We sell drone racing gear online, and our customers keep asking for a ready-to-fly FPV racing quadcopter with a nose camera. They're club pilots moving up from toys, so it's a mid-priced product and we plan 10,000 a year. It should race in the 210 class (motor-to-motor diagonal within 10 mm of that), weigh under 550 g with its battery, make 20 N of thrust flat out and hover for nine minutes. Too many craft come back broken from the post. With the propellers off, it has to fit a tray space of 220 x 220 x 120 mm.

It must take what pilots already own: five-inch propellers with a 5 mm bore, and our three-cell 11.1 V, 1,500 mAh, 25C pack, 76 x 34 x 27 mm with an XT60 plug. Replacement flight controllers have holes on a 30.5 mm square. Pilots swap packs in the field without tools, and must be able to cut the power without taking anything off first. They also need to plug in a computer without opening it. The camera should go from level to at least 35 degrees up. Control is 2.4 GHz, video 5.8 GHz.

It'll land hard, in damp grass and grit: allow for 10 g on landing, and for the pack staying put at 30 g when the nose hits something. We have a normal hobby-products shop with machining, printing, sheet metal, plastics, woodworking and electronics assembly, and suppliers for castings, springs, rubber, textiles, motors, optics and batteries.

## Design

**1. What the numbers ask for**

I budget 488 g with the pack, or 4.8 N. The 20 N of thrust is 5 N a rotor. A 10 g landing puts 48 N on the skids and about 46 N on the base plate above them, and a 125 g pack at 30 g pushes with 0.125 x 294 = 37 N. The pack gives 1.5 Ah x 25 = 37.5 A continuously.

**2. Rotor spacing and arms**

Five-inch discs are 127 mm across. Motors at x = ±75 and y = ±76 mm give a 213.6 mm diagonal and at least 23 mm between neighbouring tips.

A true X would run its arms under the board stack. I join each pair of arms across one end of the body instead, sweeping the front pair by 11 degrees and the rear pair by 34. That leaves 53 mm in the middle for a 51 mm power board, with a bay at each end for the display module and the receiver.

**3. One flat plate**

Separate arms would be cheaper to replace, but each adds a joint and screws at its most loaded point. I choose one routed 3 mm base plate. The cost is that a broken arm means a strip-down.

The plate is phenolic laminate. It is light, doesn't conduct and doesn't screen the antennas. Carbon laminate is stiffer, but dearer, and it would do both.

- Landing on four skids: 11.5 N x 54 mm on a root 20.5 x 3 mm gives about 20 MPa.
- The whole 46 N on one skid gives about 81 MPa. Phenolic laminates start near 100 MPa, so that margin is thin, and the notches of the 1.5 mm corners at the arms' roots eat into it. Those corners need a larger radius before release.
- Full thrust lifts the motor by about 1 mm (5 N at 60 mm, E = 7 GPa). The controller's filters must be tuned for that.

**4. Where the pack goes**

The plate's underside stands 21.5 mm off the ground, so a 27 mm pack can't hang below it. It lies on a 2 mm deck above the boards, carried by two 2 mm side plates. These hook under the base plate and are tied by two 5 mm square aluminium spacers. Pressed down with 37 N, the deck sees about 6 MPa across its window.

A strap and foam pads hold the pack. The strap can't be trusted at 30 g, so a bent aluminium stop, 30 mm wide and 1.2 mm thick, stands in front. Its foot sees 37 N x 20.4 mm / 7.2 mm³ = 105 MPa, against a yield of about 195 MPa. The stop also bends the deck. A second window at the front would save about 1 g, but leave 37 N x 22 mm / 10.6 mm³ = 77 MPa beside it, just ahead of the tabs. That is a thin margin for phenolic laminate, so the deck is whole there. It is weakest across the stop's countersunk holes, at 814 N mm / 19.3 mm³ = 42 MPa.

The XT60 socket stands behind the tail wall. The plug pulls straight up with the canopy on, which saves a switch that would have to carry 37.5 A.

**5. Drive**

Each propeller sits directly on a 2,300 rpm/V outrunner with a 22 x 4 mm stator; a gearbox would add mass and break in crashes.

- Torque is (A − 0.5) x 9.55 / 2300: 0.035 N m at 9 A and 0.060 N m at 15 A.
- Ideal power for 5 N through a 127 mm disc is 63 W. At an assumed 19,000 rpm, 0.060 N m gives about 120 W, which leaves room for a real blade's losses.
- Four motors at 15 A would draw 60 A, more than the pack's continuous rating, which could set the pack on fire. The controller therefore holds it to 37.5 A from the start; one motor can still take 15 A while the others draw less.
- That limit costs the 20 N. Thrust goes with power to the two-thirds, so if 60 A gives just 20 N, 37.5 A gives 20 x (37.5 / 60)^(2/3) = 14.6 N.

Two 683 bearings carry a 420 stainless shaft. A collar and an E-clip hold it endwise, with 0.15 mm of play. Threads are M5, right-handed on anticlockwise rotors and left-handed on the others, so running torque tightens every nut.

**6. Surviving grass, gates and the post**

A PA6 guard under each motor wraps the outer side of the bell and carries a sprung skid. It shares the motor screws: 2 mm of guard, 3 mm of plate and 3 mm of thread use up an M3 x 8. At 10 g a skid sees 12 N x 20 mm / 9.9 mm³ = 24 MPa when all four land, leaving out its spring, but 97 MPa alone. Damp PA6 yields near 45 MPa, so the skid must be thickened.

The antenna is a stub standing upright, its socket held in a hexagon pocket, so it can't swing into a propeller. The canopy's edge passes about 4 mm over the front blades, which bend upward in a flip. How far they bend has still to be worked out, and the edge raised if 4 mm is too little. Beside the discs, the nose post and side plates clear by about 3 mm.

**7. Camera**

The camera pivots on two M2 screws in a PA6 cage. Wave washers keep the friction up, and one pair of ledges stops it at level and at 40 degrees. There is nothing to drive, so there is no motor. An aluminium brace in front takes the first knock.

**8. Boards and leads**

The power board and flight controller share four M3 screws on the 30.5 mm square. The flight controller is 37.4 mm wide, which brings its USB socket to a window in the right side plate. A plug's whole grip, usually 7 to 8 mm thick, has to go in, and a window 4.2 mm high, cut to the socket alone, would stop it short. So the window is 9 mm high and 13.5 mm long there, and both side plates are cut alike. A strip 3.9 mm deep is left between window and deck slot. With half the deck's 37 N at its middle it sees at most 18.5 N x 24 mm / 4 / 5.1 mm³ = 22 MPa.

Four separate speed controllers lie on the arms under ABS housings, close to their motors. Their leads pass through notches that open downward, so the housings drop over finished wiring. The battery socket's and the motors' leads are soldered; the lamps and video transmitter plug in.

**9. Making it**

- **Routed phenolic laminate:** base plate, side plates and deck. Inside corners suit a 2 mm cutter.
- **Moulded:** ABS canopy and housings; PA6 cage and guards; PA6-GF30 propellers and tail bracket. At 10,000 sets a year the tools pay, even with slides.
- **Stamped and bent 5052 aluminium:** battery stop and brace, bent across the grain.
- **Turned:** aluminium motor bases, bells and nuts; steel yoke rings and shafts.
- **Sawn, drilled and tapped:** the two cross spacers, from 6061-T6 square bar.
- **Etched and assembled FR4:** power board, flight controller and speed controllers, lacquered against damp with their sockets and solder pads masked.
- **Die cut:** PET insulator, foam pads and the tapes under the boards.
- **Bought:** stators, magnets, bearings, camera, radio modules, lamps, pack, connectors and screws.

**10. Assembly and service**

1. Build the motors; screw them and the guards to the base plate with thread locker.
2. Build the board stack, fitting the power board's leads and brushing their soldered joints with lacquer before the flight controller covers it; tape down the speed controllers, display module and receiver, solder the speed controllers' leads and brush those joints too.
3. Close the housings; fit the front spacer and video transmitter.
4. Fit the nose with its camera and lamp, then the tail bracket with its sockets.
5. Hook in one side plate, add the deck, then hook in the other.
6. Screw on the antenna, strap in the pack, fit the canopy, propellers and nuts, and plug in last.

A pack swap takes two thumb screws, the strap and the plug.

**11. Check against the brief**

| Target | Verdict |
|---|---|
| 210 class | Met: 213.6 mm |
| Under 550 g | Met on the budget: 488 g |
| Tray 220 x 220 x 120 mm | Met: about 190 x 183 x 102 mm |
| 20 N thrust | Missed: about 14.6 N at the pack's 37.5 A |
| Nine minutes' hover | To be tested: at an estimated 95 W it takes 14.3 of the pack's 16.7 Wh |
| 10 g landing | Met on four skids: 20 MPa in the plate, 24 MPa in the skids. Missed on one by the skid's sum; to be tested once skid and arm corners are changed |
| Pack held at 30 g, nose first | To be tested: the stop holds at 105 MPa, and the deck reaches 42 of about 100 MPa; rearward, only strap and pad hold the pack |
| Camera to 35 degrees | Met: 0 to 40; friction to be tested |
| Pilots' propellers, pack and boards | Met in size, for propeller hubs 6 to 8 mm high; open for replacement flight controllers, which may lack the 37.5 A limit until the power board holds it itself |
| 2.4 GHz control, 5.8 GHz video | Met by the bought modules; range to be tested. 200 mW of video needs a licence in many countries, so the client must say where it will be sold |
| Pack swap without tools, power cut with canopy on | Met |
| Computer without opening | Met: the window at the USB socket is 9 mm high, which leaves an 8 mm grip 0.5 mm above and below |
| Damp grass and grit | To be tested: the bearings have shields, the housings cover some boards, and lacquer covers our own boards and their soldered joints, but nothing is sealed |
| Shipping damage | To be tested by drops in the tray |
| Middle price | Not costed |

Two more points stay open. The lens stands up to about 1.3 mm proud of its frame, so the frame must come forward or the camera go back. The phenolic arms conduct heat poorly and the housings keep the propeller wash off, so the speed controllers' temperature needs testing.

The 20 N stays open. The pack's supplier has to say whether it may give 60 A for five seconds at a time, and a thrust test has to show that 60 A is enough. The model below has no such burst, only the 37.5 A limit.

design.py (build123d, millimetres) builds the pieces and their assembly, and ends with product, the parts list, where each made piece names the folder of its shop programs. Its other words: bodies: what moves as one, the first standing still; joins: how the copies of a body hold; joints: a tree, each at 0 in the pose drawn; stops: copies that meet at the end of a range; cables: drawn only; order: each copy with the way it comes from, and how far; show: about six seconds of the product at work; in_place: wound, tied or threaded where it sits; yearly: how many are made in a year; spec: the ratings, loads, sizes and flows of such a product; drives: what moves each axis; balances: it walks, flies, swims or balances. Part 1 of 3:

FILE: design.py
"""210 racing camera quadcopter. The nose points to -y, the craft's left side to +x."""

import functools
import math

from build123d import *


# Rotor pattern and base plate
MOTOR_X, MOTOR_Y = 75, 76
FRONT_SWEEP, REAR_SWEEP = 11, 34  # arms, from the x axis
FRONT_GUARD_TURN = 45  # the front guards face along the diagonals, the rear ones along their arms
BASE_Z, BASE_T = 21.5, 3
BASE_TOP = BASE_Z + BASE_T
BODY_HALF, ARM_HALF, ARM_ROOT_HALF = 21.5, 9.5, 11
PAD_R, PAD_FLARE_R, PAD_FLARE_ANGLE = 14.6, 16.5, 200
NOSE_Y, NOSE_HALF = -94.6, 9.5
TAIL_Y, TAIL_HALF = 74.5, 10.7
CUTTER_R, RELIEF_R = 1, 1.05  # inside corners of the routed plates
MOTOR_HOLE_PAIRS, MOTOR_RELIEF_D = (16, 19), 8  # standard 16 / 19 motor mount
M2_CLEAR, M2_SINK_D, M25_CLEAR, M3_CLEAR = 2.2, 4.5, 2.7, 3.2
TAPPING_CLEAR, TAPPING_PILOT = 2.4, 1.7

# Side plates, deck and spacers: (y, z)
PLATE_T, PLATE_X, SIDE_SILL = 2, 19, 50
SIDE_OUTLINE = [(-35, BASE_TOP), (21.5, BASE_TOP), (21.5, 35), (30, 44), (30.5, 52), (43.5, 52.5), (44.5, 59), (50.5, 64), (65, 64), (65, 73.5), (61.5, 75.7), (20, 72), (13, 67.5), (13, 60.5), (1, 60.5), (-10.5, SIDE_SILL), (-38, SIDE_SILL), (-36, 46)]
SIDE_WINDOWS = [[(37, 67), (24, 67.5), (19.5, 65), (21, 60), (33.5, 60), (37.5, 63)], [(4, 42), (-12, 42), (-20, 36), (-20, 28.5), (-9.5, 29.5), (-9.5, 33), (4, 33)]]  # the second passes a USB plug's grip
SIDE_PIN_HOLES, SIDE_PIN_D = [(19.5, 54.5), (-26, 35)], 1.6
SPACER_AT = [(23.5, 50.5), (-31, 35)]  # the rear one lies on the deck, the front one on the front housing
SPACER_W, SPACER_THREAD, SPACER_SCREW_X = 5, 6, 3.3  # square bar, tapped in both ends and twice across
TAIL_SCREW_AT = (61.5, 69.5)
HOOK_AT, HOOK_NECK, HOOK_FOOT, HOOK_T = (10.5, -27), 9.5, 13.5, 1.5
TAB_PLAY, SHEET_PLAY = 0.05, 0.15  # beside a routed edge; over a laminate's thickness, which is sold within 0.1
DECK_Z, DECK_Y = 46, (-36, 27.5)
DECK_TOP = DECK_Z + PLATE_T
DECK_TABS = [(-24, -8), (11.5, 17)]
DECK_WINDOW, DECK_WINDOW_Y = (20, 16), 6  # none in front, where the battery stop bends the deck

# Arm housings
WALL, DRAFT, SHUT_OFF = 1.2, 1, 5  # the last is the lean where a mould's halves shut on each other
HOUSING_H, HOUSING_HALF, HOUSING_CHAMFER = 8, 8.5, 0.8
HOUSING_TOP = BASE_TOP + HOUSING_H
HOUSING_Y, HOUSING_SIDE_X = 26.5, 18.8  # the two walls that face the stack
FRONT_END, REAR_END = 20.5, 25.5  # from the motor's axis to the housing's end
FRONT_OFFSET = 1  # the front housing sits this far behind its arms' middle
FRONT_HOUSING_Y, REAR_HOUSING_Y = -78.5, 54
HOUSING_WINDOW = [(7.5, -54), (11, -33.6)]
HOUSING_SCREW_AT, HOUSING_SCREW_BOSS_D = (8.7, -69.5), 5.6
REAR_BOSSES, BOSS_D = [(0, 31), (-8, 49.5), (8, 49.5)], 4.4
PHASE_NOTCH, LEAD_NOTCH, LEAD_NOTCH_X = (14.2, 4.4), (11, 6.6), 11
LAMP_NOTCH, RECEIVER_HOLE_AT, RECEIVER_HOLE_D = (3, 4), (-7, 32.5), 6.5  # the hole passes a JST SH plug

# Canopy: y, height of the roof, height of its chamfer
CANOPY_ROWS = [(-76, 85.3, 2.8), (-8, 93, 5.4), (68, 83.2, 2.8)]
CANOPY_TOP_HALF, CANOPY_HALF, CANOPY_HALF_AT, CANOPY_WALL = 16.4, 21, 72, 1.6
CANOPY_INNER_R = 1.6  # along both sides of each chamfer
CANOPY_OVER_BLADES = 51.8  # the lower edge where the front blades pass under it; they bend upward in a flip
CANOPY_EDGE = [(70, 77), (20, 72.5), (8, 72), (-15, SIDE_SILL), (-36, SIDE_SILL), (-38.5, CANOPY_OVER_BLADES), (-47.5, CANOPY_OVER_BLADES), (-55.5, 52.4), (-64, 58), (-73.3, 76.3), (-73.8, 87)]
CHEEK, CHEEK_BULGE, CHEEK_BEVEL = [(26, 69), (4, 80.6), (-21.7, 79), (-61, 37), (26, 37)], 2, 5.9
BEAD, BEAD_RISE, BEAD_W = [(-38.5, 75.3), (-65.5, 73), (-55.2, 54)], 0.5, 2.2  # the raised triangle on each flank
BEAD_BAR = [(-64, 74), (-76, 74.6), (-76, 70.8), (-62.8, 70.2)]
FLANK_PANEL, CHEEK_PANEL, PANEL_DEPTH = [(62, 76.6), (11.6, 81.2), (28.5, 71.7), (62, 71.7)], [(-5.7, 64.2), (-7.1, 67.8), (-19.1, 65.3), (-33, 52), (-21.3, 52)], 0.3
REAR_NOTCH_HALF, REAR_NOTCH_Y, REAR_NOTCH_R = 9, 14.5, 4
NOTCH_BEVEL_X, NOTCH_BEVEL_ROWS = 11.5, [(18.5, 2.8), (54, 1)]  # along the notch's sides: y, depth
CANOPY_TAIL = [(9, 66.5), (16.5, 63.5), (24, 61)]
FRONT_NOTCH_HALF, FRONT_NOTCH_Y = 13, -52
TONGUE_HALF, TONGUE_Y, TONGUE_TOP = 5, -56.5, 90.6
VENT_D, VENT_CHAMFER, VENT_Y, VENT_PITCH, VENT_ROW, VENT_COUNTS = 3, 0.5, -25, 6.6, 4.3, (3, 2, 1, 2, 3)
CANOPY_RIB_Y, CANOPY_RIB_T, CANOPY_RIB_H = (-20, -35), 1.2, 31
THUMB_AT, THUMB_PAD_D, THUMB_PAD_Z = (13, 58.5), 7, (82.5, 85)

# Camera cage and nose post: half section (x, z) at CAGE_FACE_Y
CAGE_FACE_Y, CAGE_WALL, CAGE_FRAME, CAGE_DRAFT, CAGE_BEVEL = -85.6, 1.6, 2, 1.5, 1.2
CAGE_SECTION = [(0, 92.2), (7.8, 91.5), (10.4, 89), (12.2, 72), (13.4, 57), (8.2, 55.4), (8.2, 18)]
CAGE_OPENING = [(0, 88), (7.4, 86.8), (8.1, 72), (8.6, 58.5), (7, 57)]
CAGE_BROW, CAGE_KNEE_Z = (-78.4, 94), 72
CAGE_REAR = [(-53, 94), (-53, 84), (-59.5, 54), (-72.5, 53.5), (-75.5, 44), (-79.5, 38), (-78.7, 33), (-78.7, BASE_TOP)]
CAGE_FLOOR_Z, CAGE_FLOOR_Y, CAGE_SILL_X, ROOF_NOTCH = (55.4, 57), -72.5, 9.8, (3, 3)
POST_SCREW_AT, POST_BOSS_D, POST_BOSS_H = (5.5, -90), 4, 6.5
CAMERA_AT, CAMERA_SIZE, CAMERA_DEPTH, CAMERA_TILT = (0, -69, 68), 19, 12, 40
LENS_D, LENS_REACH = 12, 17
PIVOT_PAD, PIVOT_SEAT_X, PIVOT_SEAT_D, TILT_STOP_X, WAVE_D, WAVE_T = 6, 11.9, 5.2, 7, 5, 0.5

# Front brace
BRACE_T, BRACE_R, BRACE_LEAN = 1.2, 1.2, 18.5
BRACE_KNEE, BRACE_TOP = (-97, 26), 55.3
BRACE_HALF, BRACE_NECK_HALF, BRACE_NECK = 9.5, 7, (2.3, 4.5, 21.5, 24.3)  # along the slope, from its top
BRACE_SLOT, BRACE_SLOT_W, BRACE_SLOT_R = (8.5, 28.3), 6, 2.5
BRACE_LIP_Y, BRACE_FOOT_Y, BRACE_CORNER = -82, -85.5, 1
BRACE_LENGTH = (BRACE_TOP - BRACE_KNEE[1]) / math.cos(math.radians(BRACE_LEAN))
BRACE_TOP_Y = BRACE_KNEE[0] + BRACE_LENGTH * math.sin(math.radians(BRACE_LEAN))
BRACE_PLAY, BRACE_HOLE_D, LAMP_W, LAMP_Z = 0.3, 2.7, 6.6, (27.5, 48.5)

# Tail bracket: its legs show under the side plate
TAIL_WALL_Y, TAIL_T = 58.5, 2
TAIL_WALL = [(9.4, 51), (9.4, 53), (PLATE_X, 63), (PLATE_X, 78.5), (15.5, THUMB_PAD_Z[0]), (REAR_NOTCH_HALF, THUMB_PAD_Z[0]), (7, 70)]  # open at the top for the pack's leads
LEG_X, LEG_TAB = 8.5, (64, 67.2)
LEG = [(64, BASE_TOP), (73.5, BASE_TOP), (73.5, 33.5), (60.5, 45.5), (60.5, 58), (58.5, 58), (53, 50), (53, 44), (64, 33.3)]
FOOT_AT, FOOT_H = (7.1, 71), 6.8  # a screw boss inside each leg
INSERT_BOSS, INSERT_L = 6.4, 4
TAIL_HOLE_AT, TAIL_HOLE_D = (-5.5, 60), 2  # keeps the receiver's antenna out of the propellers
SHELF_Z, SHELF_R = (38.8, 42.8), 6  # between the legs; the antenna stands on it, in line with its own thread
SMA_Z, SMA_PANEL, SMA_NUT_H, SMA_L, SMA_PLUG_H, SMA_SEAT_D = 40, 2.5, 2, 10.5, 7.5, 9.6
SMA_D, SMA_PITCH, SMA_AF, SMA_GRIP = 6.35, 0.706, 8, 5  # SMA, 1/4-36
ANTENNA_Y, ANTENNA_D, ANTENNA_TOP = 77.5, 7.4, 102
ANTENNA_Z = SMA_Z + SMA_L - SMA_GRIP + SMA_PLUG_H
XT60_SIZE, XT60_Z, XT60_PITCH, XT60_ENTRY, XT60_LUG = (16, 8), (58, 70, 79), 7.2, 7.2, (11.5, 63)  # XT60
XT60_Y, XT60_LEAD_Z = 68.5, 76  # behind wall and side plates, where finger and thumb reach the plug with the canopy on

# Motor 2204, heights from the top of the base plate
FLANGE_D, FLANGE_T, COLUMN_D, COLUMN_H, COLUMN_STEP_D, COLUMN_BORE = 25, 3, 9, 10, 10.5, 5.5
LEAD_WAY_W, LEAD_WAY_H, LEAD_WINDOW_X, LEAD_WINDOW_R = 5.6, 1.8, (-10.5, -5.6), 1.3  # the phase leads drop through the flange and leave under a bridge
PHASE_LEAD_D = 1.6
BEARING_BORE, RACE_D, BEARING_D, BEARING_W, BALL_D = 3, 4.5, 7, 3, 1.2  # 683
STATOR_D, STATOR_Z, STATOR_H, SLOTS, COIL_RISE = 22, 5.5, 4, 12, 1.2
STATOR_YOKE_D, TOOTH_W, SHOE_T, SLOT_GAP = 12, 1.6, 0.7, 1.4
POLES, AIR_GAP, MAGNET_H, MAGNET_ANGLE = 14, 0.25, 4.5, 21
BELL_D, BELL_Z, BELL_WALL, YOKE_WALL, YOKE_RIB, MAGNET_LEDGE = 28, 4.8, 0.8, 1.1, 0.4, 0.6
YOKE_H = STATOR_Z + (STATOR_H + MAGNET_H) / 2 - BELL_Z  # ring and magnets stop on one shoulder of the bell
POCKET_ANGLE = MAGNET_ANGLE + 0.5
BELL_CEILING, BELL_RIM_Z, BELL_CROWN_Z, BELL_HUB_D, BELL_TOP = 11.3, 11.5, 13, 8.5, 15
BELL_WINDOWS, BELL_WINDOW_R, BELL_SPOKE, BELL_WINDOW_CORNER = 5, (5.6, 12), 2, 1.1
PRESS, GLUE_GAP = 0.02, 0.02  # on the shaft's knurled seat; a side, round stator, yoke ring and magnets
MOTOR_KV, MOTOR_AMPS, BURST_AMPS, IDLE_AMPS, VOLTS = 2300, 9, 15, 0.5, 11.1
JOURNAL_D = BEARING_BORE - 0.01  # slides through both bearings by hand; collar and clip hold their inner rings
SHAFT_SEAT_D, SHAFT_COLLAR_D, SHAFT_END, SHAFT_TOP = 5.5, 7, -2.1, 28.5
PROP_THREAD, PROP_PITCH, SHAFT_THREAD_L = 5, 0.8, 7  # M5 propeller shaft
SHIM_D, SHIM_T, CLIP_GROOVE_D, CLIP_T = 4.3, 0.3, 2.3, 0.6  # DIN 6799 size 2.3
END_PLAY = 0.15  # between clip and lower washer, so that the clip goes in without loading the bearings

# Propeller 5 x 4: radius, leading edge (y, z), trailing edge (y, z), thickness
PROP_D, BLADES, HUB_D, HUB_H, HUB_WAIST, HUB_BORE = 127, 3, 9.2, 8, 5, 5.1
GATE_X, GATE_POCKET_D, GATE_POCKET_H = 3, 1.6, 0.6  # the gate is drilled away under the hub, so that the hub seats flat on the bell
BLADE_ROWS = [(3, 2.6, 7.4, -2.4, 2.4, 2.2), (8, 4.4, 7.7, -4.8, 2.3, 2.2), (16, 5.8, 7.8, -7.3, 2.1, 2.0), (28, 7, 7.7, -8.8, 1.7, 1.8), (40, 7.3, 7.6, -8.5, 1.9, 1.5), (52, 6.8, 7.4, -6.7, 3.1, 1.4), (64, 5.4, 7.2, -4.5, 4.8, 1.2)]
BLADE_EDGE, BLADE_CAMBER = 0.45, 0.045  # the trailing edge keeps a land that the melt fills
AEROFOIL = [(0, 0), (0.03, 0.6), (0.1, 0.88), (0.3, 1), (0.65, 0.9), (0.9, 0.5), (1, 0)]  # fraction of the chord, fraction of the thickness
NUT_D, NUT_H, NUT_TIP_R, NUT_AF, NUT_CORNER_D, NUT_FLAT_H = 9.9, 13.5, 2.2, 10, 11.2, 3  # a 10 mm socket passes over the dome
NUT_SEAT_D, NUT_CHAMFER = BELL_HUB_D, 0.4  # the nut bears on the hub only, and its corners pass over the blades' roots
NUT_THREAD_L, NUT_DRILL_D, NUT_DRILL_L = 8.1, 4.2, 9.4  # deep enough for hubs from 6 mm

# Motor guard, x pointing outward
GUARD_R, GUARD_BORE_R, GUARD_TOP, GUARD_END_X, GUARD_CORNER, GUARD_RIM_R = 16.5, 14.8, 35.4, 4.7, 3, 0.8
GUARD_FLOOR_T, GUARD_FLOOR_R, GUARD_RIB_T = 2, 13, 1.1
GUARD_Z = BASE_Z - GUARD_FLOOR_T
SKID_W, SKID_R, SKID_T, SKID_X, SKID_HEEL_X, SKID_BLEND = 6.6, 22.3, 3, -5.8, -6.5, 3.5
SPRING_PATH, SPRING_T, SPRING_W, SPRING_R = [(0.5, 3.6), (-17, 4), (-5.2, 13.5), (-14, 19.2)], 1.5, 5.4, 2.6

# Electronics and battery
STACK_PITCH, BOARD_SIZE, BOARD_T, BOARD_R, POWER_BOARD_L = 30.5, 36, 1.6, 2, 51  # 30.5 mm flight controller pattern
CONTROL_W = 37.4  # brings the USB socket's mouth into the side plate's window
INSULATOR_T, STACK_SPACER_D, STACK_SPACERS = 0.5, 5, (2, 6)
POWER_Z = BASE_TOP + INSULATOR_T + STACK_SPACERS[0]
CONTROL_Z = POWER_Z + BOARD_T + STACK_SPACERS[1]
BATTERY_PAD_Y, BATTERY_LEAD_HOLE, ESC_PAD_Y, ESC_PAD_X = 21.6, 2.4, 22.5, (8.4, 12.1, 15.2)  # minus, plus, signal
ESC_SIZE, ESC_T, ESC_GAP, TAPE_T = (38, 13.6), 1.2, 2.5, 1
OSD_Y, RECEIVER_Y, VTX_AT = -44, 41, (6, 41)
ESC_PAD_END, ESC_PHASE_PITCH, ESC_SUPPLY_Y = 2.2, 4.2, 4.1  # solder pads, from the board's ends and middle
LINK_X, OSD_SOCKET_X, RECEIVER_SOCKET_X, USB_Y, SOCKET_H, SOCKET_INSET = -4.8, 6.4, -7, -3, 1.5, 3.3  # JST SH, micro USB
LINK_PINS = ["+5V", "GND", "VSENSE", "ISENSE", "M3", "M2", "M4", "M1"]
NOSE_SOCKET_X, TAIL_SOCKET_AT = 4.4, (7.4, 11)  # on the power board: head lamp; tail lamp and video transmitter
SH_SOCKET = (4, 2.9, 4.3)  # JST SH, two pins
HEAD_SOCKET_Z, TAIL_LAMP_Z = 38, 54.3
BATTERY_SIZE, BATTERY_Y, BATTERY_PAD, BATTERY_PAD_AT = (34, 76, 27), -2, (32, 48, 8), -3.5
BATTERY_Z = DECK_TOP + BATTERY_PAD[2]
STOP_HALF, STOP_T, STOP_TOP, STOP_FOOT_Y, STOP_CORNER, STOP_SCREW_AT = 15, 1.2, 81, -28, 2, (11.2, -32)  # the pack's front stop
STOP_HOLE_D, STOP_PAD_SIZE, STOP_PAD_Z = 2.4, (28, 22, 3), 69
STOP_Y = BATTERY_Y - BATTERY_SIZE[1] / 2 - STOP_PAD_SIZE[2]
STRAP_W, STRAP_T, STRAP_Y = 15, 0.8, 1.8

UP = (Align.CENTER, Align.CENTER, Align.MIN)
DOWN = (Align.CENTER, Align.CENTER, Align.MAX)


def tan(degrees):
    return math.tan(math.radians(degrees))


def polar(r, degrees):
    return r * math.cos(math.radians(degrees)), r * math.sin(math.radians(degrees))


def both_sides(half):
    """A closed outline from its half on +x."""
    return [*half, *[(-x, y) for x, y in reversed(half) if x]]


def inset(points, d):
    """The outline with every side moved inward by d."""
    turn = math.copysign(1, sum(a[0] * b[1] - a[1] * b[0] for a, b in zip(points, points[1:] + points[:1])))
    moved = []
    for before, here, after in zip(points[-1:] + points[:-1], points, points[1:] + points[:1]):
        a, b = (Vector(here) - Vector(before)).normalized(), (Vector(after) - Vector(here)).normalized()
        k = turn * d / (1 + a.dot(b))
        moved.append((here[0] - k * (a.Y + b.Y), here[1] + k * (a.X + b.X)))
    return moved


def tiers(plane, points, steps):
    """A faceted body on an outline; each step is (height over the plane, inset)."""
    return Solid.make_loft([Wire.make_polygon([plane.from_local_coords((*p, h)) for p in inset(points, d)]) for h, d in steps], ruled=True)


def across(points, half):
    """A (y, z) profile drawn from x = -half to half."""
    return tiers(Plane.YZ, points, [(-half, 0), (half, 0)])


def outline(points, mode=Mode.ADD):
    """A polygon in the open sketch, whichever way round its points go."""
    anticlockwise = sum(a[0] * b[1] - a[1] * b[0] for a, b in zip(points, points[1:] + points[:1])) > 0
    return Polygon(*(points if anticlockwise else points[::-1]), align=None, mode=mode)


def corners(sketch, points):
    return [v for v in sketch.vertices() if any(math.dist((v.X, v.Y), p) < 0.01 for p in points)]


def arm(end, along, side, hand=1):
    """(x, y) on the front (end -1) or rear (end 1) arm: along it from the motor, and sideways away from the craft's middle."""
    c, s = polar(1, REAR_SWEEP if end > 0 else FRONT_SWEEP)
    return hand * (MOTOR_X - along * c - side * s), end * (MOTOR_Y - along * s + side * c)


def arm_place(end, hand, along, z):
    """A place on an arm, with x pointing to the motor."""
    c, s = polar(1, REAR_SWEEP if end > 0 else FRONT_SWEEP)
    return Location((*arm(end, along, 0, hand), z), math.degrees(math.atan2(end * s, hand * c)))


def guard_place(end, hand, z=0):
    """A motor's axis, with x pointing the way that its guard faces."""
    c, s = polar(1, REAR_SWEEP if end > 0 else FRONT_GUARD_TURN)
    return Location((hand * MOTOR_X, end * MOTOR_Y, z), math.degrees(math.atan2(end * s, hand * c)))


# Name, end, hand, the angle at which the first blade stands
ROTORS = [("front right", -1, -1, 195.5), ("front left", -1, 1, -13.5), ("rear left", 1, 1, -42), ("rear right", 1, -1, -15)]
MOTOR_HOLES = [polar(MOTOR_HOLE_PAIRS[k % 2] / 2, 45 + 90 * k) for k in range(4)]
STACK_HOLES = [(x * STACK_PITCH / 2, y * STACK_PITCH / 2) for x in (-1, 1) for y in (-1, 1)]
HOUSING_SCREWS = [(x * HOUSING_SCREW_AT[0], HOUSING_SCREW_AT[1]) for x in (-1, 1)]
POST_SCREWS = [(x * POST_SCREW_AT[0], POST_SCREW_AT[1]) for x in (-1, 1)]
THUMB_SCREWS = [(x * THUMB_AT[0], THUMB_AT[1]) for x in (-1, 1)]
DECK_SCREWS, FRAME_SCREWS = ([(x * SPACER_SCREW_X, y) for x in (-1, 1)] for y, _ in SPACER_AT)
FOOT_SCREWS = [(x * FOOT_AT[0], FOOT_AT[1]) for x in (-1, 1)]
STOP_SCREWS = [(x * STOP_SCREW_AT[0], STOP_SCREW_AT[1]) for x in (-1, 1)]
BASE_HOLES = {
    M3_CLEAR: [*STACK_HOLES, *[tuple((guard_place(end, hand) * Pos(*p)).position)[:2] for _, end, hand, _ in ROTORS for p in MOTOR_HOLES]],
    TAPPING_CLEAR: [*REAR_BOSSES, *POST_SCREWS, *FOOT_SCREWS],
    M2_CLEAR: [*HOUSING_SCREWS, *FRAME_SCREWS],
}
SLOPE = Plane((0, BRACE_TOP_Y, BRACE_TOP), x_dir=(1, 0, 0), z_dir=(0, *polar(1, 180 - BRACE_LEAN)))  # the brace's face, y pointing up it


# ---- Frame


def make_base_plate():
    half = [(0, NOSE_Y), (NOSE_HALF, NOSE_Y), (16, -88), arm(-1, 53, ARM_ROOT_HALF + 2), arm(-1, 40, ARM_ROOT_HALF - 0.5), arm(-1, 0, ARM_HALF + 1), arm(-1, 0, -ARM_HALF - 1), arm(-1, 50, -ARM_HALF), (BODY_HALF, -48),
            (BODY_HALF, 26), arm(1, 45, -ARM_ROOT_HALF), arm(1, 20, -ARM_HALF), arm(1, 0, -ARM_HALF), arm(1, 0, ARM_ROOT_HALF + 2), arm(1, 20, ARM_ROOT_HALF + 2), arm(1, 40, ARM_HALF), arm(1, 61, ARM_HALF), (TAIL_HALF, 57), (TAIL_HALF, TAIL_Y), (0, TAIL_Y)]
    with BuildPart() as plate:
        with BuildSketch(Plane.XY.offset(BASE_Z)) as plan:
            outline(both_sides(half))
            for _, end, hand, _ in ROTORS:
                with Locations(guard_place(end, hand)):
                    Circle(PAD_R)
                    add(pad_flare())
            fillet([v for v in plan.vertices() if abs(v.X) > 1 and is_inside_corner(plan.face(), v)], 1.5 * CUTTER_R)
            with Locations(*[(x * (PLATE_X + 3 - CUTTER_R), y) for x in (-1, 1) for y in HOOK_AT]):
                RectangleRounded(6, HOOK_NECK + 2 * TAB_PLAY, RELIEF_R, mode=Mode.SUBTRACT)
            with Locations(*[(x * LEG_X, sum(LEG_TAB) / 2) for x in (-1, 1)]):
                SlotCenterToCenter(LEG_TAB[1] - LEG_TAB[0], TAIL_T + 3 * TAB_PLAY, rotation=90, mode=Mode.SUBTRACT)
            with GridLocations(2 * MOTOR_X, 2 * MOTOR_Y, 2, 2):
                Circle(MOTOR_RELIEF_D / 2, mode=Mode.SUBTRACT)
            for d, places in BASE_HOLES.items():
                with Locations(*places):
                    Circle(d / 2, mode=Mode.SUBTRACT)
        extrude(amount=BASE_T)
    return plate.part


def pad_flare():
    """The motor pad is wider on the side that the guard leaves open."""
    with BuildSketch(mode=Mode.PRIVATE) as flare:
        Circle(PAD_FLARE_R)
        outline([(0, 0), polar(60, PAD_FLARE_ANGLE / 2), (-60, 60), (-60, -60), polar(60, -PAD_FLARE_ANGLE / 2)], Mode.INTERSECT)
    return flare.sketch


def is_inside_corner(face, vertex):
    return sum(face.is_inside(Vector(vertex) + Vector(*polar(0.2, a))) for a in range(5, 360, 10)) > 19


def side_plate(hand):
    hook_z = BASE_Z - SHEET_PLAY
    with BuildPart() as plate:
        with BuildSketch(Plane.YZ.offset(hand * (PLATE_X + PLATE_T / 2))) as profile:
            outline(SIDE_OUTLINE)
            fillet(profile.vertices(), 1.5 * CUTTER_R)
            for y in HOOK_AT:  # T-shaped hooks that reach under the base plate
                with Locations((y, hook_z - HOOK_T)):
                    Rectangle(HOOK_FOOT, HOOK_T, align=(Align.CENTER, Align.MIN))
                    Rectangle(HOOK_NECK, BASE_TOP - hook_z + HOOK_T, align=(Align.CENTER, Align.MIN))
                for way in (-1, 1):  # the corner reliefs leave a flat flank between them
                    with Locations((y + way * HOOK_NECK / 2, hook_z + RELIEF_R), (y + way * (HOOK_NECK / 2 + RELIEF_R), BASE_TOP)):
                        Circle(RELIEF_R, mode=Mode.SUBTRACT)
            for window in SIDE_WINDOWS:
                with BuildSketch(mode=Mode.SUBTRACT) as cut:
                    outline(window)
                    fillet(cut.vertices(), 1.2 * CUTTER_R)
            for a, b in DECK_TABS:
                with Locations(((a + b) / 2, DECK_Z + PLATE_T / 2)):
                    SlotCenterToCenter(b - a, PLATE_T + SHEET_PLAY, mode=Mode.SUBTRACT)
            with Locations(*SIDE_PIN_HOLES):
                Circle(SIDE_PIN_D / 2, mode=Mode.SUBTRACT)
        extrude(amount=PLATE_T / 2, both=True)
        for y, z in [*SPACER_AT, TAIL_SCREW_AT]:
            with Locations(Plane((hand * (PLATE_X + PLATE_T), y, z), z_dir=(hand, 0, 0))):
                CounterSinkHole(M2_CLEAR / 2, M2_SINK_D / 2, PLATE_T, 90)
    return plate.part


def make_side_plate_right():
    return side_plate(-1)


def make_side_plate_left():
    return side_plate(1)


def make_battery_deck():
    """Its shoulders bear on both side plates; between the tabs it is as narrow as the pack, for the strap."""
    (front, waist_front), (waist_rear, rear) = DECK_TABS
    waist = BATTERY_SIZE[0] / 2
    with BuildPart() as deck:
        with BuildSketch(Plane.XY.offset(DECK_Z)) as plan:
            for a, b in ((DECK_Y[0], waist_front), (waist_rear, DECK_Y[1])):
                with Locations((0, (a + b) / 2)):
                    RectangleRounded(2 * PLATE_X, b - a, 1.5)
            for half, (a, b) in ((waist, (waist_front, waist_rear)), *[(PLATE_X + PLATE_T, tab) for tab in DECK_TABS]):
                with Locations((0, (a + b) / 2)):
                    Rectangle(2 * half, b - a)
            fillet(corners(plan, [(x * waist, y) for x in (-1, 1) for y in (waist_front, waist_rear)]), 1.5)
            with Locations(*[(x * PLATE_X, y) for x in (-1, 1) for y in (front - RELIEF_R, rear + RELIEF_R)]):
                Circle(RELIEF_R, mode=Mode.SUBTRACT)
            with Locations((0, DECK_WINDOW_Y)):
                RectangleRounded(*DECK_WINDOW, 3, mode=Mode.SUBTRACT)
        extrude(amount=PLATE_T)
        with Locations(*[below(x, y, DECK_Z) for x, y in DECK_SCREWS + STOP_SCREWS]):
            CounterSinkHole(M2_CLEAR / 2, M2_SINK_D / 2, PLATE_T, 90)
    return deck.part


def make_battery_stop():
    outer = [(STOP_FOOT_Y, DECK_TOP), (STOP_Y - STOP_T, DECK_TOP), (STOP_Y - STOP_T, STOP_TOP)]
    inner = [(STOP_FOOT_Y, DECK_TOP + STOP_T), (STOP_Y, DECK_TOP + STOP_T), (STOP_Y, STOP_TOP)]
    with BuildPart() as stop:
        with BuildSketch(Plane.YZ) as profile:
            outline(outer + inner[::-1])
            fillet(corners(profile, inner[1:2]), STOP_T)
            fillet(corners(profile, outer[1:2]), 2 * STOP_T)
        extrude(amount=STOP_HALF, both=True)
        fillet(stop.edges().filter_by(Axis.Z).group_by(Axis.Y)[-1] + stop.edges().filter_by(Axis.Y).group_by(Axis.Z)[-1], STOP_CORNER)
        with Locations(*[(x, y, DECK_TOP + STOP_T) for x, y in STOP_SCREWS]):
            Hole(STOP_HOLE_D / 2, STOP_T)
    return stop.part


def make_cross_spacer():
    with BuildPart() as spacer:
        Box(SPACER_W, SPACER_W, 2 * PLATE_X)
        for way in (1, -1):
            with Locations(Plane((0, 0, way * PLATE_X), z_dir=(0, 0, way))):
                add(tapped_hole(2, SPACER_THREAD, 1.6, SPACER_THREAD + 1.5), mode=Mode.SUBTRACT)
            with Locations(Plane((0, SPACER_W / 2, way * SPACER_SCREW_X), z_dir=(0, 1, 0))):
                Hole(1, SPACER_W)
    return spacer.part


def tapped_hole(thread, length, drill, depth):
    """A blind tapped hole down from z = 0, with its tap drill and that drill's point."""
    with BuildPart(mode=Mode.PRIVATE) as hole:
        with BuildSketch(Plane.XZ):
            outline([(0, 0), (thread / 2, 0), (thread / 2, -length), (drill / 2, -length), (drill / 2, -depth), (0, -depth - drill / 2 / tan(59))])
        revolve()
    return hole.part


# ---- Arm housings: each covers two speed controllers


def housing_outline(end):
    h = HOUSING_HALF
    if end < 0:
        return both_sides([(0, FRONT_HOUSING_Y), (10, FRONT_HOUSING_Y), arm(-1, 51, h - FRONT_OFFSET), arm(-1, FRONT_END, h - FRONT_OFFSET), arm(-1, FRONT_END, -h - FRONT_OFFSET), arm(-1, 52, -h - FRONT_OFFSET), (HOUSING_SIDE_X, -47), (HOUSING_SIDE_X, -HOUSING_Y)])
    return both_sides([(HOUSING_SIDE_X, HOUSING_Y), arm(1, 64, -h), arm(1, REAR_END, -h), arm(1, REAR_END, h), arm(1, 62, h), (12.5, REAR_HOUSING_Y)])


def housing_room(end, wall):
    """The inside of a housing with this wall."""
    return tiers(Plane.XY.offset(BASE_TOP), housing_outline(end), [(-1, wall - tan(DRAFT)), (HOUSING_H - wall, wall + (HOUSING_H - wall) * tan(DRAFT))])


def housing_notches(end):
    """Ways for the leads, open toward the base plate: bodies to cut away, each drawn with x pointing through the wall."""
    notches = [(esc_place(end, hand, BASE_TOP) * Pos(ESC_SIZE[0] / 2 + ESC_GAP), PHASE_NOTCH) for hand in (-1, 1)]
    notches += [(Location((hand * LEAD_NOTCH_X, end * HOUSING_Y, BASE_TOP), 90), LEAD_NOTCH) for hand in (-1, 1)]
    notches.append((Location((0, REAR_HOUSING_Y if end > 0 else FRONT_HOUSING_Y, BASE_TOP), 90), LAMP_NOTCH))
    return [tiers(Plane(place), [(-2, -w / 2), (2, -w / 2), (2, w / 2), (-2, w / 2)], [(-1, -tan(3)), (h, h * tan(3))]) for place, (w, h) in notches]


def housing(end):
    lean = (HOUSING_H - HOUSING_CHAMFER) * tan(DRAFT)
    ceiling = HOUSING_H - WALL
    with BuildPart() as cover:
        add(tiers(Plane.XY.offset(BASE_TOP), housing_outline(end), [(0, 0), (HOUSING_H - HOUSING_CHAMFER, lean), (HOUSING_H, lean + HOUSING_CHAMFER)]))
        room = housing_room(end, WALL)
        add(room.fillet(WALL / 3, room.edges().group_by(Axis.Z)[-1]), mode=Mode.SUBTRACT)
        add(housing_notches(end), mode=Mode.SUBTRACT)
        with Locations(*[(x, y, BASE_TOP) for x, y in (REAR_BOSSES if end > 0 else FRAME_SCREWS)]):
            Cone(BOSS_D / 2, BOSS_D / 2 + ceiling * tan(DRAFT), ceiling, align=UP)
            if end > 0:
                Cylinder(TAPPING_PILOT / 2, ceiling, align=UP, mode=Mode.SUBTRACT)
            else:
                Cone(M2_CLEAR / 2 + HOUSING_H * tan(DRAFT), M2_CLEAR / 2, HOUSING_H, align=UP, mode=Mode.SUBTRACT)
        if end < 0:
            with Locations(*[(x, y, BASE_TOP) for x, y in HOUSING_SCREWS]):
                Cone(HOUSING_SCREW_BOSS_D / 2, HOUSING_SCREW_BOSS_D / 2 + ceiling * tan(DRAFT), ceiling, align=UP)
                Cone(M2_CLEAR / 2 + ceiling * tan(DRAFT), M2_CLEAR / 2, ceiling, align=UP, mode=Mode.SUBTRACT)
            with Locations(*[(x, y, HOUSING_TOP) for x, y in HOUSING_SCREWS]):
                CounterSinkHole(M2_CLEAR / 2, M2_SINK_D / 2, HOUSING_H, 90)
            add(tiers(Plane.XY.offset(HOUSING_TOP), both_sides(HOUSING_WINDOW), [(-WALL, 0), (0, 0)]), mode=Mode.SUBTRACT)
        else:
            with Locations((*RECEIVER_HOLE_AT, HOUSING_TOP)):
                Hole(RECEIVER_HOLE_D / 2, WALL)
    return cover.part


def make_front_housing():
    return housing(-1)


def make_rear_housing():
    return housing(1)


# ---- Canopy


def canopy_side(wall):
    """The canopy's left wall as a plane with (y, z) on it, moved in by wall."""
    return Plane((CANOPY_HALF - wall + CANOPY_HALF_AT * tan(DRAFT), 0, 0), x_dir=(0, 1, 0), z_dir=(1, 0, tan(DRAFT)))


def canopy_body(wall, low=40, radius=0):
    """The canopy's faceted body before it is trimmed, moved in by wall and reaching down to low; radius rounds its shoulders."""
    side = lambda z: CANOPY_HALF + (CANOPY_HALF_AT - z) * tan(DRAFT)
    sections = []
    for y, top, chamfer_h in CANOPY_ROWS:
        half = [(CANOPY_TOP_HALF, top), (side(top - chamfer_h), top - chamfer_h), (side(low - 2 * wall), low - 2 * wall)]
        section = Wire.make_polygon([(x, y, z) for x, z in inset(both_sides(half), wall)])
        sections.append(section.fillet_2d(radius, section.vertices().sort_by(Axis.Z)[2:]) if radius else section)
    cheek = tiers(canopy_side(wall), CHEEK, [(-CHEEK_BULGE / 4, -CHEEK_BEVEL / 4), (CHEEK_BULGE, CHEEK_BEVEL)])
    return Solid.make_loft(sections, ruled=True).fuse(cheek, cheek.mirror(Plane.YZ))


def roof_z(y):
    front, ridge, rear = CANOPY_ROWS
    end = rear if y > ridge[0] else front
    return ridge[1] + (end[1] - ridge[1]) * (y - ridge[0]) / (end[0] - ridge[0])


def along_notch(section):
    """A strip on each side of the rear notch; section gives its (x, height over the roof) for the bevel's depth."""
    strip = Solid.make_loft([Wire.make_polygon([(x, y, roof_z(y) + z) for x, z in section(depth)]) for y, depth in NOTCH_BEVEL_ROWS], ruled=True)
    return [strip, strip.mirror(Plane.YZ)]


def notch_bevels():
    return along_notch(lambda depth: [(REAR_NOTCH_HALF, -depth), (NOTCH_BEVEL_X, 0), (NOTCH_BEVEL_X, 1), (REAR_NOTCH_HALF - 1 - (depth + 1) * tan(SHUT_OFF), 1), (REAR_NOTCH_HALF - 1, -depth)])


def make_canopy():
    with BuildPart() as canopy:
        add(canopy_body(0))
        raised = [(-BEAD_RISE, -0.3), (BEAD_RISE, 0.3)]
        bead = tiers(canopy_side(0), BEAD, raised).fuse(tiers(canopy_side(0), BEAD_BAR, raised)) - tiers(canopy_side(0), BEAD, [(-1, BEAD_W + 0.6), (1, BEAD_W - 0.6)])
        add([bead, bead.mirror(Plane.YZ)])
        for panel, rise in ((FLANK_PANEL, 0), (CHEEK_PANEL, CHEEK_BULGE)):
            recess = tiers(canopy_side(-rise), panel, [(-PANEL_DEPTH, 2 * PANEL_DEPTH), (PANEL_DEPTH / 2, -PANEL_DEPTH)])
            add([recess, recess.mirror(Plane.YZ)], mode=Mode.SUBTRACT)
        add(canopy_body(CANOPY_WALL, radius=CANOPY_INNER_R), mode=Mode.SUBTRACT)
        # The roof turns down along the rear notch
        add(along_notch(lambda depth: [(REAR_NOTCH_HALF - 1, -depth - 0.8), (REAR_NOTCH_HALF + 1, -depth - 0.8), (NOTCH_BEVEL_X + 1, -CANOPY_WALL + 0.1), (REAR_NOTCH_HALF - 1, -CANOPY_WALL + 0.1)]))
        add(notch_bevels(), mode=Mode.SUBTRACT)
        # Ribs inside the cheeks stand on the side plates
        section = both_sides([(CANOPY_RIB_T / 2, SIDE_SILL - 1), (CANOPY_RIB_T / 2 + CANOPY_RIB_H * tan(0.5), SIDE_SILL + CANOPY_RIB_H)])
        for rib_y in CANOPY_RIB_Y:
            rib = tiers(canopy_side(CANOPY_WALL), [(rib_y + y, z) for y, z in section], [(0, 0), (2 * CHEEK_BULGE, 0)]) & canopy_body(CANOPY_WALL / 2)
            add([rib, rib.mirror(Plane.YZ)])
        add(across([*CANOPY_EDGE, (CANOPY_EDGE[-1][0], 100), (CANOPY_EDGE[0][0], 100)], 30), mode=Mode.INTERSECT)
        with BuildSketch() as notches:
            outline(both_sides([(REAR_NOTCH_HALF, REAR_NOTCH_Y), *CANOPY_TAIL, (CANOPY_TAIL[-1][0], 80)]))
            fillet(corners(notches, both_sides([(REAR_NOTCH_HALF, REAR_NOTCH_Y)])), REAR_NOTCH_R)
            outline(both_sides([(FRONT_NOTCH_HALF, FRONT_NOTCH_Y), (FRONT_NOTCH_HALF, -72.5), (FRONT_NOTCH_HALF + 4, -76.5)]))
        extrude(amount=100, mode=Mode.SUBTRACT)
        for row, count in enumerate(VENT_COUNTS):
            y = VENT_Y - row * VENT_ROW
            with Locations((0, y, roof_z(y) + VENT_CHAMFER)), GridLocations(VENT_PITCH, 0, count, 1):
                CounterSinkHole(VENT_D / 2, VENT_D / 2 + 2 * VENT_CHAMFER, 2 * CANOPY_WALL, 90)
        # The tongue slides under the cage's roof
        root, foot = FRONT_NOTCH_Y + WALL, TONGUE_TOP - 3.2
        add(across([(root, foot), (root, TONGUE_TOP), (TONGUE_Y, TONGUE_TOP), (TONGUE_Y, TONGUE_TOP - WALL), (FRONT_NOTCH_Y, TONGUE_TOP - WALL), (FRONT_NOTCH_Y, foot)], TONGUE_HALF))
        with Locations(*[(x, y, THUMB_PAD_Z[0]) for x, y in THUMB_SCREWS]):
            Cylinder(THUMB_PAD_D / 2, THUMB_PAD_Z[1] - THUMB_PAD_Z[0], align=UP)
            Cylinder(M25_CLEAR / 2, 5, align=UP, mode=Mode.SUBTRACT)
    return canopy.part


# ---- Camera cage with its nose post, and the brace


def cage_body(wall, rear=-52):
    """The cage's section, moved in by wall, widening toward the rear."""
    face = Plane((0, CAGE_FACE_Y, 0), x_dir=(1, 0, 0), z_dir=(0, -1, 0))
    return tiers(face, both_sides(CAGE_SECTION), [(h, wall + h * tan(CAGE_DRAFT)) for h in (13, CAGE_FACE_Y - rear)])


def post_y(z):
    """The nose post's face, just behind the brace."""
    return BRACE_KNEE[0] + (z - BRACE_KNEE[1]) * tan(BRACE_LEAN) + (BRACE_T + BRACE_PLAY) / math.cos(math.radians(BRACE_LEAN))


def cage_front(back=0):
    """The front of post and cage as (y, z) from the bottom up, moved back by so much."""
    under_lip = BRACE_TOP - BRACE_T - 1.5
    return [(y + back, z) for y, z in [(post_y(BRACE_KNEE[1]), BASE_TOP), (post_y(BRACE_KNEE[1]), BRACE_KNEE[1]), (post_y(under_lip), under_lip), (CAGE_FACE_Y, under_lip + 1.2), (CAGE_FACE_Y, CAGE_KNEE_Z), CAGE_BROW]]


def frame_bevel():
    """The sliver that the bevel takes off the frame's left edge."""
    (x0, z0), (x1, z1), (x2, z2), (x3, z3) = CAGE_SECTION[1:5]
    brow = lambda z: CAGE_FACE_Y + (CAGE_BROW[0] - CAGE_FACE_Y) * (z - CAGE_KNEE_Z) / (CAGE_BROW[1] - CAGE_KNEE_Z)
    edge = [(x3 + 0.1, CAGE_FACE_Y, z3 - 1.4), (x2, CAGE_FACE_Y, z2), (x1 + 0.1, brow(z1), z1), (x0, brow(z0 + 1), z0 + 1)]
    return Solid.make_loft([Wire.make_polygon([(x - CAGE_BEVEL - 2, y - 2, z), (x + 2, y - 2, z), (x + 2, y + CAGE_BEVEL + 2, z)]) for x, y, z in edge], ruled=True)


def lens_window():
    frame = across([(-95, 50), *cage_front(CAGE_FRAME + 0.1)[3:], (-95, CAGE_BROW[1])], 20)
    return tiers(Plane.XZ, both_sides(CAGE_OPENING), [(76, 0), (88, -12 * tan(DRAFT))]) & frame


def roof_notch():
    roof = CAGE_SECTION[0][1]
    return tiers(Plane.XZ.offset(-CAGE_REAR[0][0]), both_sides([(ROOF_NOTCH[0] / 2, roof - 2), (ROOF_NOTCH[0] / 2, roof + 2)]), [(h, h * tan(DRAFT)) for h in (-1, ROOF_NOTCH[1])])


def lamp_window():
    return tiers(Plane.XZ, both_sides([(LAMP_W / 2, z) for z in LAMP_Z]), [(85, 0), (100, -15 * tan(DRAFT))])


def cage_sill():
    """The way for the camera, open downward behind the cage's floor."""
    return tiers(Plane.XZ.offset(-CAGE_FLOOR_Y), both_sides([(CAGE_SILL_X, 50), (CAGE_SILL_X, 60)]), [(0.1, 0), (-20, -20 * tan(SHUT_OFF))])


def make_camera_cage():
    _, pivot_y, pivot_z = CAMERA_AT
    boss_x, boss_y = POST_SCREW_AT
    with BuildPart() as room:
        add(cage_body(CAGE_WALL))
        add(across([(-40, BASE_TOP - 1), (cage_front(CAGE_FRAME)[0][0], BASE_TOP - 1), *cage_front(CAGE_FRAME)[1:], (-40, CAGE_BROW[1])], 20), mode=Mode.INTERSECT)
        # What stays standing inside: floor, pivot pads, the ledges that end the tilt both ways, and screw bosses, all drawn toward the rear
        add(across([(-90, BRACE_TOP - BRACE_T - 1.5), (BRACE_LIP_Y + 1.5, BRACE_TOP - BRACE_T - 1.3), (BRACE_LIP_Y + 1.6, CAGE_FLOOR_Z[0]), (CAGE_FLOOR_Y, CAGE_FLOOR_Z[0] + 0.1), (CAGE_FLOOR_Y, CAGE_FLOOR_Z[1] - 0.2), (-90, CAGE_FLOOR_Z[1])], 20), mode=Mode.SUBTRACT)
        for hand in (-1, 1):
            pad = [(hand * x, pivot_z + z * PIVOT_PAD / 2) for x, z in [(CAMERA_SIZE / 2, -1), (16, -1), (16, 1), (CAMERA_SIZE / 2, 1)]]
            add(tiers(Plane.XZ.offset(-pivot_y), pad, [(h, -h * tan(0.6)) for h in (-PIVOT_PAD / 2, 20)]), mode=Mode.SUBTRACT)
            stop = [(hand * x, z) for x, z in [(TILT_STOP_X, 50), (16, 50), (16, pivot_z - CAMERA_SIZE / 2), (TILT_STOP_X, pivot_z - CAMERA_SIZE / 2)]]
            ledge = tiers(Plane.XZ.offset(CAMERA_SIZE / 2 * tan(CAMERA_TILT / 2) - pivot_y), stop, [(0, 0), (20, -20 * tan(0.6))])
            add(ledge & across([(-95, CAGE_FLOOR_Z[0] + 0.6), (-60, CAGE_FLOOR_Z[0] + 0.6), (-60, pivot_z), (-95, pivot_z)], 20), mode=Mode.SUBTRACT)
            boss = [(hand * x, z) for x in (boss_x - POST_BOSS_D / 2, 12) for z in (BASE_TOP - 2, BASE_TOP + POST_BOSS_H)]
            add(tiers(Plane.XZ.offset(-boss_y), [boss[k] for k in (0, 1, 3, 2)], [(h, -h * tan(DRAFT)) for h in (-POST_BOSS_D / 2, 8)]), mode=Mode.SUBTRACT)
    with BuildPart() as cage:
        add(cage_body(0))
        add(across([*cage_front(), *CAGE_REAR], 20), mode=Mode.INTERSECT)
        bevel = frame_bevel()
        add([bevel, bevel.mirror(Plane.YZ)], mode=Mode.SUBTRACT)
        add(room.part, mode=Mode.SUBTRACT)
        for opening in (lens_window(), lamp_window(), cage_sill(), roof_notch()):
            add(opening, mode=Mode.SUBTRACT)
        lip = BRACE_TOP - BRACE_T - BRACE_PLAY, BRACE_TOP + BRACE_PLAY
        add(across([(-90, lip[0] - 1.6), (CAGE_FACE_Y - 0.8, lip[0] - 1), (CAGE_FACE_Y + 0.6, lip[0]), (BRACE_LIP_Y + 0.3, lip[0]), (BRACE_LIP_Y + 0.3, lip[1]), (-90, lip[1])], 12), mode=Mode.SUBTRACT)
        for hand in (-1, 1):
            with Locations(Plane((hand * PIVOT_SEAT_X, pivot_y, pivot_z), z_dir=(hand, 0, 0))):
                Cylinder(PIVOT_SEAT_D / 2, 3, align=UP, mode=Mode.SUBTRACT)
                Cylinder(M2_CLEAR / 2, 4, align=DOWN, mode=Mode.SUBTRACT)
        with Locations(*[(x, y, BASE_TOP) for x, y in POST_SCREWS]):
            Cylinder(TAPPING_PILOT / 2, POST_BOSS_H + 0.3, align=UP, mode=Mode.SUBTRACT)
    return cage.part

def make_front_brace():
    low, t = BASE_Z - BRACE_T, BRACE_T
    outer = [(BRACE_FOOT_Y, low), (BRACE_KNEE[0], low), BRACE_KNEE, (BRACE_TOP_Y, BRACE_TOP), (BRACE_LIP_Y, BRACE_TOP)]
    inner = [(BRACE_FOOT_Y, low + t), *inset(outer, t)[1:4], (BRACE_LIP_Y, BRACE_TOP - t)]
    with BuildPart() as brace:
        with BuildSketch(Plane.YZ) as profile:
            outline(outer + inner[::-1])
            fillet(corners(profile, inner[1:4]), BRACE_R)
            fillet(corners(profile, outer[1:4]), BRACE_R + t)
        extrude(amount=BRACE_HALF, both=True)
        fillet([e for e in brace.edges().filter_by(Axis.Z) if e.center().Y > BRACE_FOOT_Y - 0.1], BRACE_CORNER)
        with BuildSketch(SLOPE):
            for hand in (-1, 1):
                outline([(hand * x, -s) for x, s in zip((BRACE_HALF, BRACE_NECK_HALF, BRACE_NECK_HALF, BRACE_HALF), BRACE_NECK)])
            with Locations((0, -sum(BRACE_SLOT) / 2)):
                RectangleRounded(BRACE_SLOT_W, BRACE_SLOT[1] - BRACE_SLOT[0], BRACE_SLOT_R)
        extrude(amount=-t, mode=Mode.SUBTRACT)
        with Locations(*[(x, y, BASE_Z) for x, y in POST_SCREWS]):
            Hole(BRACE_HOLE_D / 2, t)
    return brace.part


# ---- Tail bracket: carries the canopy, the battery socket and the antenna


def tail_block(points, front, rear):
    """An (x, z) outline drawn both ways from the parting at the wall's face."""
    face = Plane.XZ.offset(-TAIL_WALL_Y)
    return tiers(face, points, [(h, abs(h) * tan(0.6)) for h in sorted({front, 0, -rear})])


def antenna_seats():
    """Under the shelf the hexagon pocket that keeps the socket from turning, with its hole; on top the nut's spot face."""
    with BuildPart(mode=Mode.PRIVATE) as pocket:
        with BuildSketch(Plane.XY.offset(SMA_Z)), Locations((0, ANTENNA_Y)):
            RegularPolygon(SMA_AF / 2 + 0.1, 6, major_radius=False)
        extrude(amount=-SMA_Z)
        with Locations((0, ANTENNA_Y, SMA_Z)):
            Cylinder(SMA_D / 2 + 0.1, SMA_PANEL, align=UP)
    return pocket.part, Solid.make_cylinder(SMA_SEAT_D / 2, ANTENNA_TOP, Plane((0, ANTENNA_Y, SMA_Z + SMA_PANEL)))


def make_tail_bracket():
    top, (screw_y, screw_z), half = THUMB_PAD_Z[0], TAIL_SCREW_AT, INSERT_BOSS / 2
    with BuildPart() as legs:
        for hand in (-1, 1):
            add(tail_block([(hand * LEG_X + x * TAIL_T / 2, z) for x, z in [(-1, 15), (1, 15), (1, 60), (-1, 60)]], 7, 17))
        with BuildSketch(Plane.YZ):
            outline(LEG)
            outline([(LEG_TAB[0], BASE_TOP), (LEG_TAB[0], BASE_Z), (LEG_TAB[1], BASE_Z + 0.2), (LEG_TAB[1], BASE_TOP)])
        extrude(amount=20, both=True, mode=Mode.INTERSECT)
    with BuildPart() as shelf:
        with BuildSketch(Plane.XY.offset(SHELF_Z[0])):
            outline(both_sides([(LEG_X, TAIL_WALL_Y), (LEG_X - 0.5, LEG[0][0]), (SHELF_R - 0.05, ANTENNA_Y + 0.7)]))
            with Locations((0, ANTENNA_Y)):
                Circle(SHELF_R)
        extrude(amount=SHELF_Z[1] - SHELF_Z[0])
        add(tail_block(both_sides([(PLATE_X, z) for z in SHELF_Z]), 0, 30), mode=Mode.INTERSECT)
        add(list(antenna_seats()), mode=Mode.SUBTRACT)
    with BuildPart() as bracket:
        with BuildSketch(Plane.XZ.offset(-TAIL_WALL_Y)):
            outline(both_sides(TAIL_WALL))
        extrude(amount=-TAIL_T)
        add([legs.part, shelf.part])
        with Locations(*[(x, y, BASE_TOP) for x, y in FOOT_SCREWS]):
            Cone(BOSS_D / 2 - FOOT_H * tan(0.6), BOSS_D / 2, FOOT_H, align=UP)
            Cylinder(TAPPING_PILOT / 2, FOOT_H, align=UP, mode=Mode.SUBTRACT)
        with Locations(*[(x, y, top) for x, y in THUMB_SCREWS]):
            Cylinder(half - 0.3, INSERT_L + 2, align=DOWN)
            Hole(3.5 / 2, INSERT_L + 1)
        for hand in (-1, 1):
            with Locations(Plane((hand * PLATE_X, screw_y, screw_z), x_dir=(0, 1, 0), z_dir=(hand, 0, 0))):
                Cylinder(half - 0.3, INSERT_L + 2, align=DOWN)
                Box(screw_y - TAIL_WALL_Y, 2 * half - 0.6, INSERT_L + 2, align=(Align.MAX, Align.CENTER, Align.MAX))
                Hole(3 / 2, INSERT_L + 1)
            reach = XT60_Y - XT60_SIZE[1] / 2 - TAIL_WALL_Y
            with Locations(Plane((hand * XT60_LUG[0], TAIL_WALL_Y, XT60_LUG[1]), z_dir=(0, 1, 0))):
                Cone(BOSS_D / 2 + reach * tan(DRAFT), BOSS_D / 2, reach, align=UP)
                Cylinder(TAPPING_PILOT / 2, reach, align=UP, mode=Mode.SUBTRACT)
        with Locations(Plane((TAIL_HOLE_AT[0], TAIL_WALL_Y, TAIL_HOLE_AT[1]), z_dir=(0, -1, 0))):
            Hole(TAIL_HOLE_D / 2, TAIL_T)
    return bracket.part


# ---- Motor guard with its sprung skid


def make_motor_guard():
    height, rib_z = GUARD_TOP - GUARD_Z, GUARD_Z - GUARD_RIB_T
    with BuildPart() as skid:
        with BuildSketch(Plane.XZ):
            with Locations((SKID_X, SKID_R)):
                Circle(SKID_R)
                Circle(SKID_R - SKID_T, mode=Mode.SUBTRACT)
            outline([(SKID_HEEL_X, -1), (20, -1), (20, GUARD_Z), (SKID_HEEL_X, GUARD_Z)], Mode.INTERSECT)
        extrude(amount=SKID_W / 2 + SKID_BLEND, both=True)
        with BuildSketch(Plane.YZ) as blend:
            wide = SKID_W / 2 + SKID_BLEND + 1
            outline(both_sides([(SKID_W / 2, -1), (SKID_W / 2, GUARD_Z), (wide, GUARD_Z), (wide, GUARD_Z + 1)]))
            fillet(corners(blend, both_sides([(SKID_W / 2, GUARD_Z)])), SKID_BLEND - 0.2)
        extrude(amount=20, both=True, mode=Mode.INTERSECT)
        Cylinder(GUARD_R, GUARD_Z, align=UP, mode=Mode.INTERSECT)
        with BuildSketch(Plane.XZ):
            with BuildLine():
                FilletPolyline(*SPRING_PATH, radius=SPRING_R)
                offset(amount=SPRING_T / 2)
            make_face()
            outline([(SPRING_PATH[-1][0] - 1, rib_z), (GUARD_FLOOR_R + 1.5, rib_z), (GUARD_FLOOR_R + 1.5, GUARD_Z + 0.5), (SPRING_PATH[-1][0] - 1, GUARD_Z + 0.5)])
        extrude(amount=SPRING_W / 2, both=True)
    with BuildPart() as guard:
        with Locations((0, 0, GUARD_Z)):
            Cone(GUARD_R, GUARD_R - height * tan(DRAFT), height, align=UP)
        fillet(guard.edges().sort_by(Axis.Z)[-1], GUARD_RIM_R)
        with BuildSketch(Plane.XZ) as shield:
            end = (GUARD_END_X + height * tan(2), GUARD_TOP)
            outline([(GUARD_END_X, GUARD_Z), (20, GUARD_Z), (20, GUARD_TOP), end])
            fillet(corners(shield, [end]), GUARD_CORNER)
        extrude(amount=20, both=True, mode=Mode.INTERSECT)
        with Locations((0, 0, BASE_Z)):
            Cone(GUARD_BORE_R, GUARD_BORE_R + height * tan(DRAFT), height, align=UP, mode=Mode.SUBTRACT)
            Cylinder(GUARD_FLOOR_R, GUARD_FLOOR_T, align=DOWN)
        add(skid.part)
        with Locations(*[(x, y, BASE_Z) for x, y in MOTOR_HOLES]):
            Hole(M3_CLEAR / 2, GUARD_FLOOR_T)
    return guard.part


# ---- Motor


def turned(points):
    """A half section (r, z) turned about z."""
    with BuildPart(mode=Mode.PRIVATE) as body:
        with BuildSketch(Plane.XZ):
            outline(points)
        revolve()
    return body.part


LEAD = 0.2  # lead-in of the motor's seats
COLUMN_R = COLUMN_D / 2 - GLUE_GAP
MOTOR_BASE_OUTSIDE = [(COLUMN_R - LEAD, COLUMN_H), (COLUMN_R, COLUMN_H - LEAD), (COLUMN_R, STATOR_Z), (COLUMN_STEP_D / 2, STATOR_Z), (COLUMN_STEP_D / 2, FLANGE_T), (FLANGE_D / 2 - 0.5, FLANGE_T), (FLANGE_D / 2, FLANGE_T - 0.5), (FLANGE_D / 2, 0)]
SEAT_R = BEARING_D / 2 - 0.006  # light press; collar and clip keep the bearings on their shoulders
BEARING_SEAT = [(SEAT_R + LEAD, 0), (SEAT_R, LEAD), (SEAT_R, BEARING_W), (COLUMN_BORE / 2, BEARING_W)]


def lead_window():
    with BuildSketch(mode=Mode.PRIVATE) as window, Locations((sum(LEAD_WINDOW_X) / 2, 0)):
        RectangleRounded(LEAD_WINDOW_X[1] - LEAD_WINDOW_X[0], LEAD_WAY_W, LEAD_WINDOW_R)
    return window.sketch


def make_motor_base():
    with BuildPart() as base:
        with BuildSketch(Plane.XZ):
            outline([*MOTOR_BASE_OUTSIDE, *BEARING_SEAT, *[(r, COLUMN_H - z) for r, z in reversed(BEARING_SEAT)]])
        revolve()
        with Locations(*[(x, y, FLANGE_T) for x, y in MOTOR_HOLES]):
            Hole(3 / 2, FLANGE_T)
        with BuildSketch():
            add(lead_window())
        extrude(amount=FLANGE_T, mode=Mode.SUBTRACT)
        with Locations((sum(LEAD_WINDOW_X) / 2, 0)):
            Box(FLANGE_D / 2, LEAD_WAY_W, LEAD_WAY_H, align=(Align.MAX, Align.CENTER, Align.MIN), mode=Mode.SUBTRACT)
    return base.part


YOKE_R = BELL_D / 2 - BELL_WALL
POCKET_R = YOKE_R - YOKE_WALL
BELL_OUTSIDE = [(BELL_HUB_D / 2, BELL_TOP), (BELL_HUB_D / 2, BELL_CROWN_Z + 0.6), (BELL_HUB_D / 2 + 0.8, BELL_CROWN_Z), (BELL_WINDOW_R[1], BELL_CEILING + 1), (BELL_D / 2 - 0.4, BELL_RIM_Z), (BELL_D / 2, BELL_RIM_Z - 0.4), (BELL_D / 2, BELL_Z)]
BELL_INSIDE = [(YOKE_R + LEAD, BELL_Z), (YOKE_R, BELL_Z + LEAD), (YOKE_R, BELL_Z + YOKE_H), (POCKET_R - MAGNET_LEDGE, BELL_Z + YOKE_H), (YOKE_R - 1.9, BELL_CEILING), (SHAFT_SEAT_D / 2 + LEAD, BELL_CEILING), (SHAFT_SEAT_D / 2, BELL_CEILING + LEAD), (SHAFT_SEAT_D / 2, BELL_TOP)]


def bell_window():
    """One window between two spokes, lying along x."""
    with BuildSketch(mode=Mode.PRIVATE) as window:
        Circle(BELL_WINDOW_R[1])
        Circle(BELL_WINDOW_R[0], mode=Mode.SUBTRACT)
        half = 180 / BELL_WINDOWS
        tip = BELL_SPOKE / 2 / math.sin(math.radians(half))
        outline([(tip, 0), (tip + 20, -20 * tan(half)), (tip + 20, 20 * tan(half))], Mode.INTERSECT)
        fillet(window.vertices(), BELL_WINDOW_CORNER)
    return window.sketch


def make_bell():
    with BuildPart() as bell:
        with BuildSketch(Plane.XZ):
            outline([*BELL_OUTSIDE, *BELL_INSIDE])
        revolve()
        with BuildSketch(), PolarLocations(0, BELL_WINDOWS):
            add(bell_window())
        extrude(amount=BELL_TOP, mode=Mode.SUBTRACT)
    return bell.part
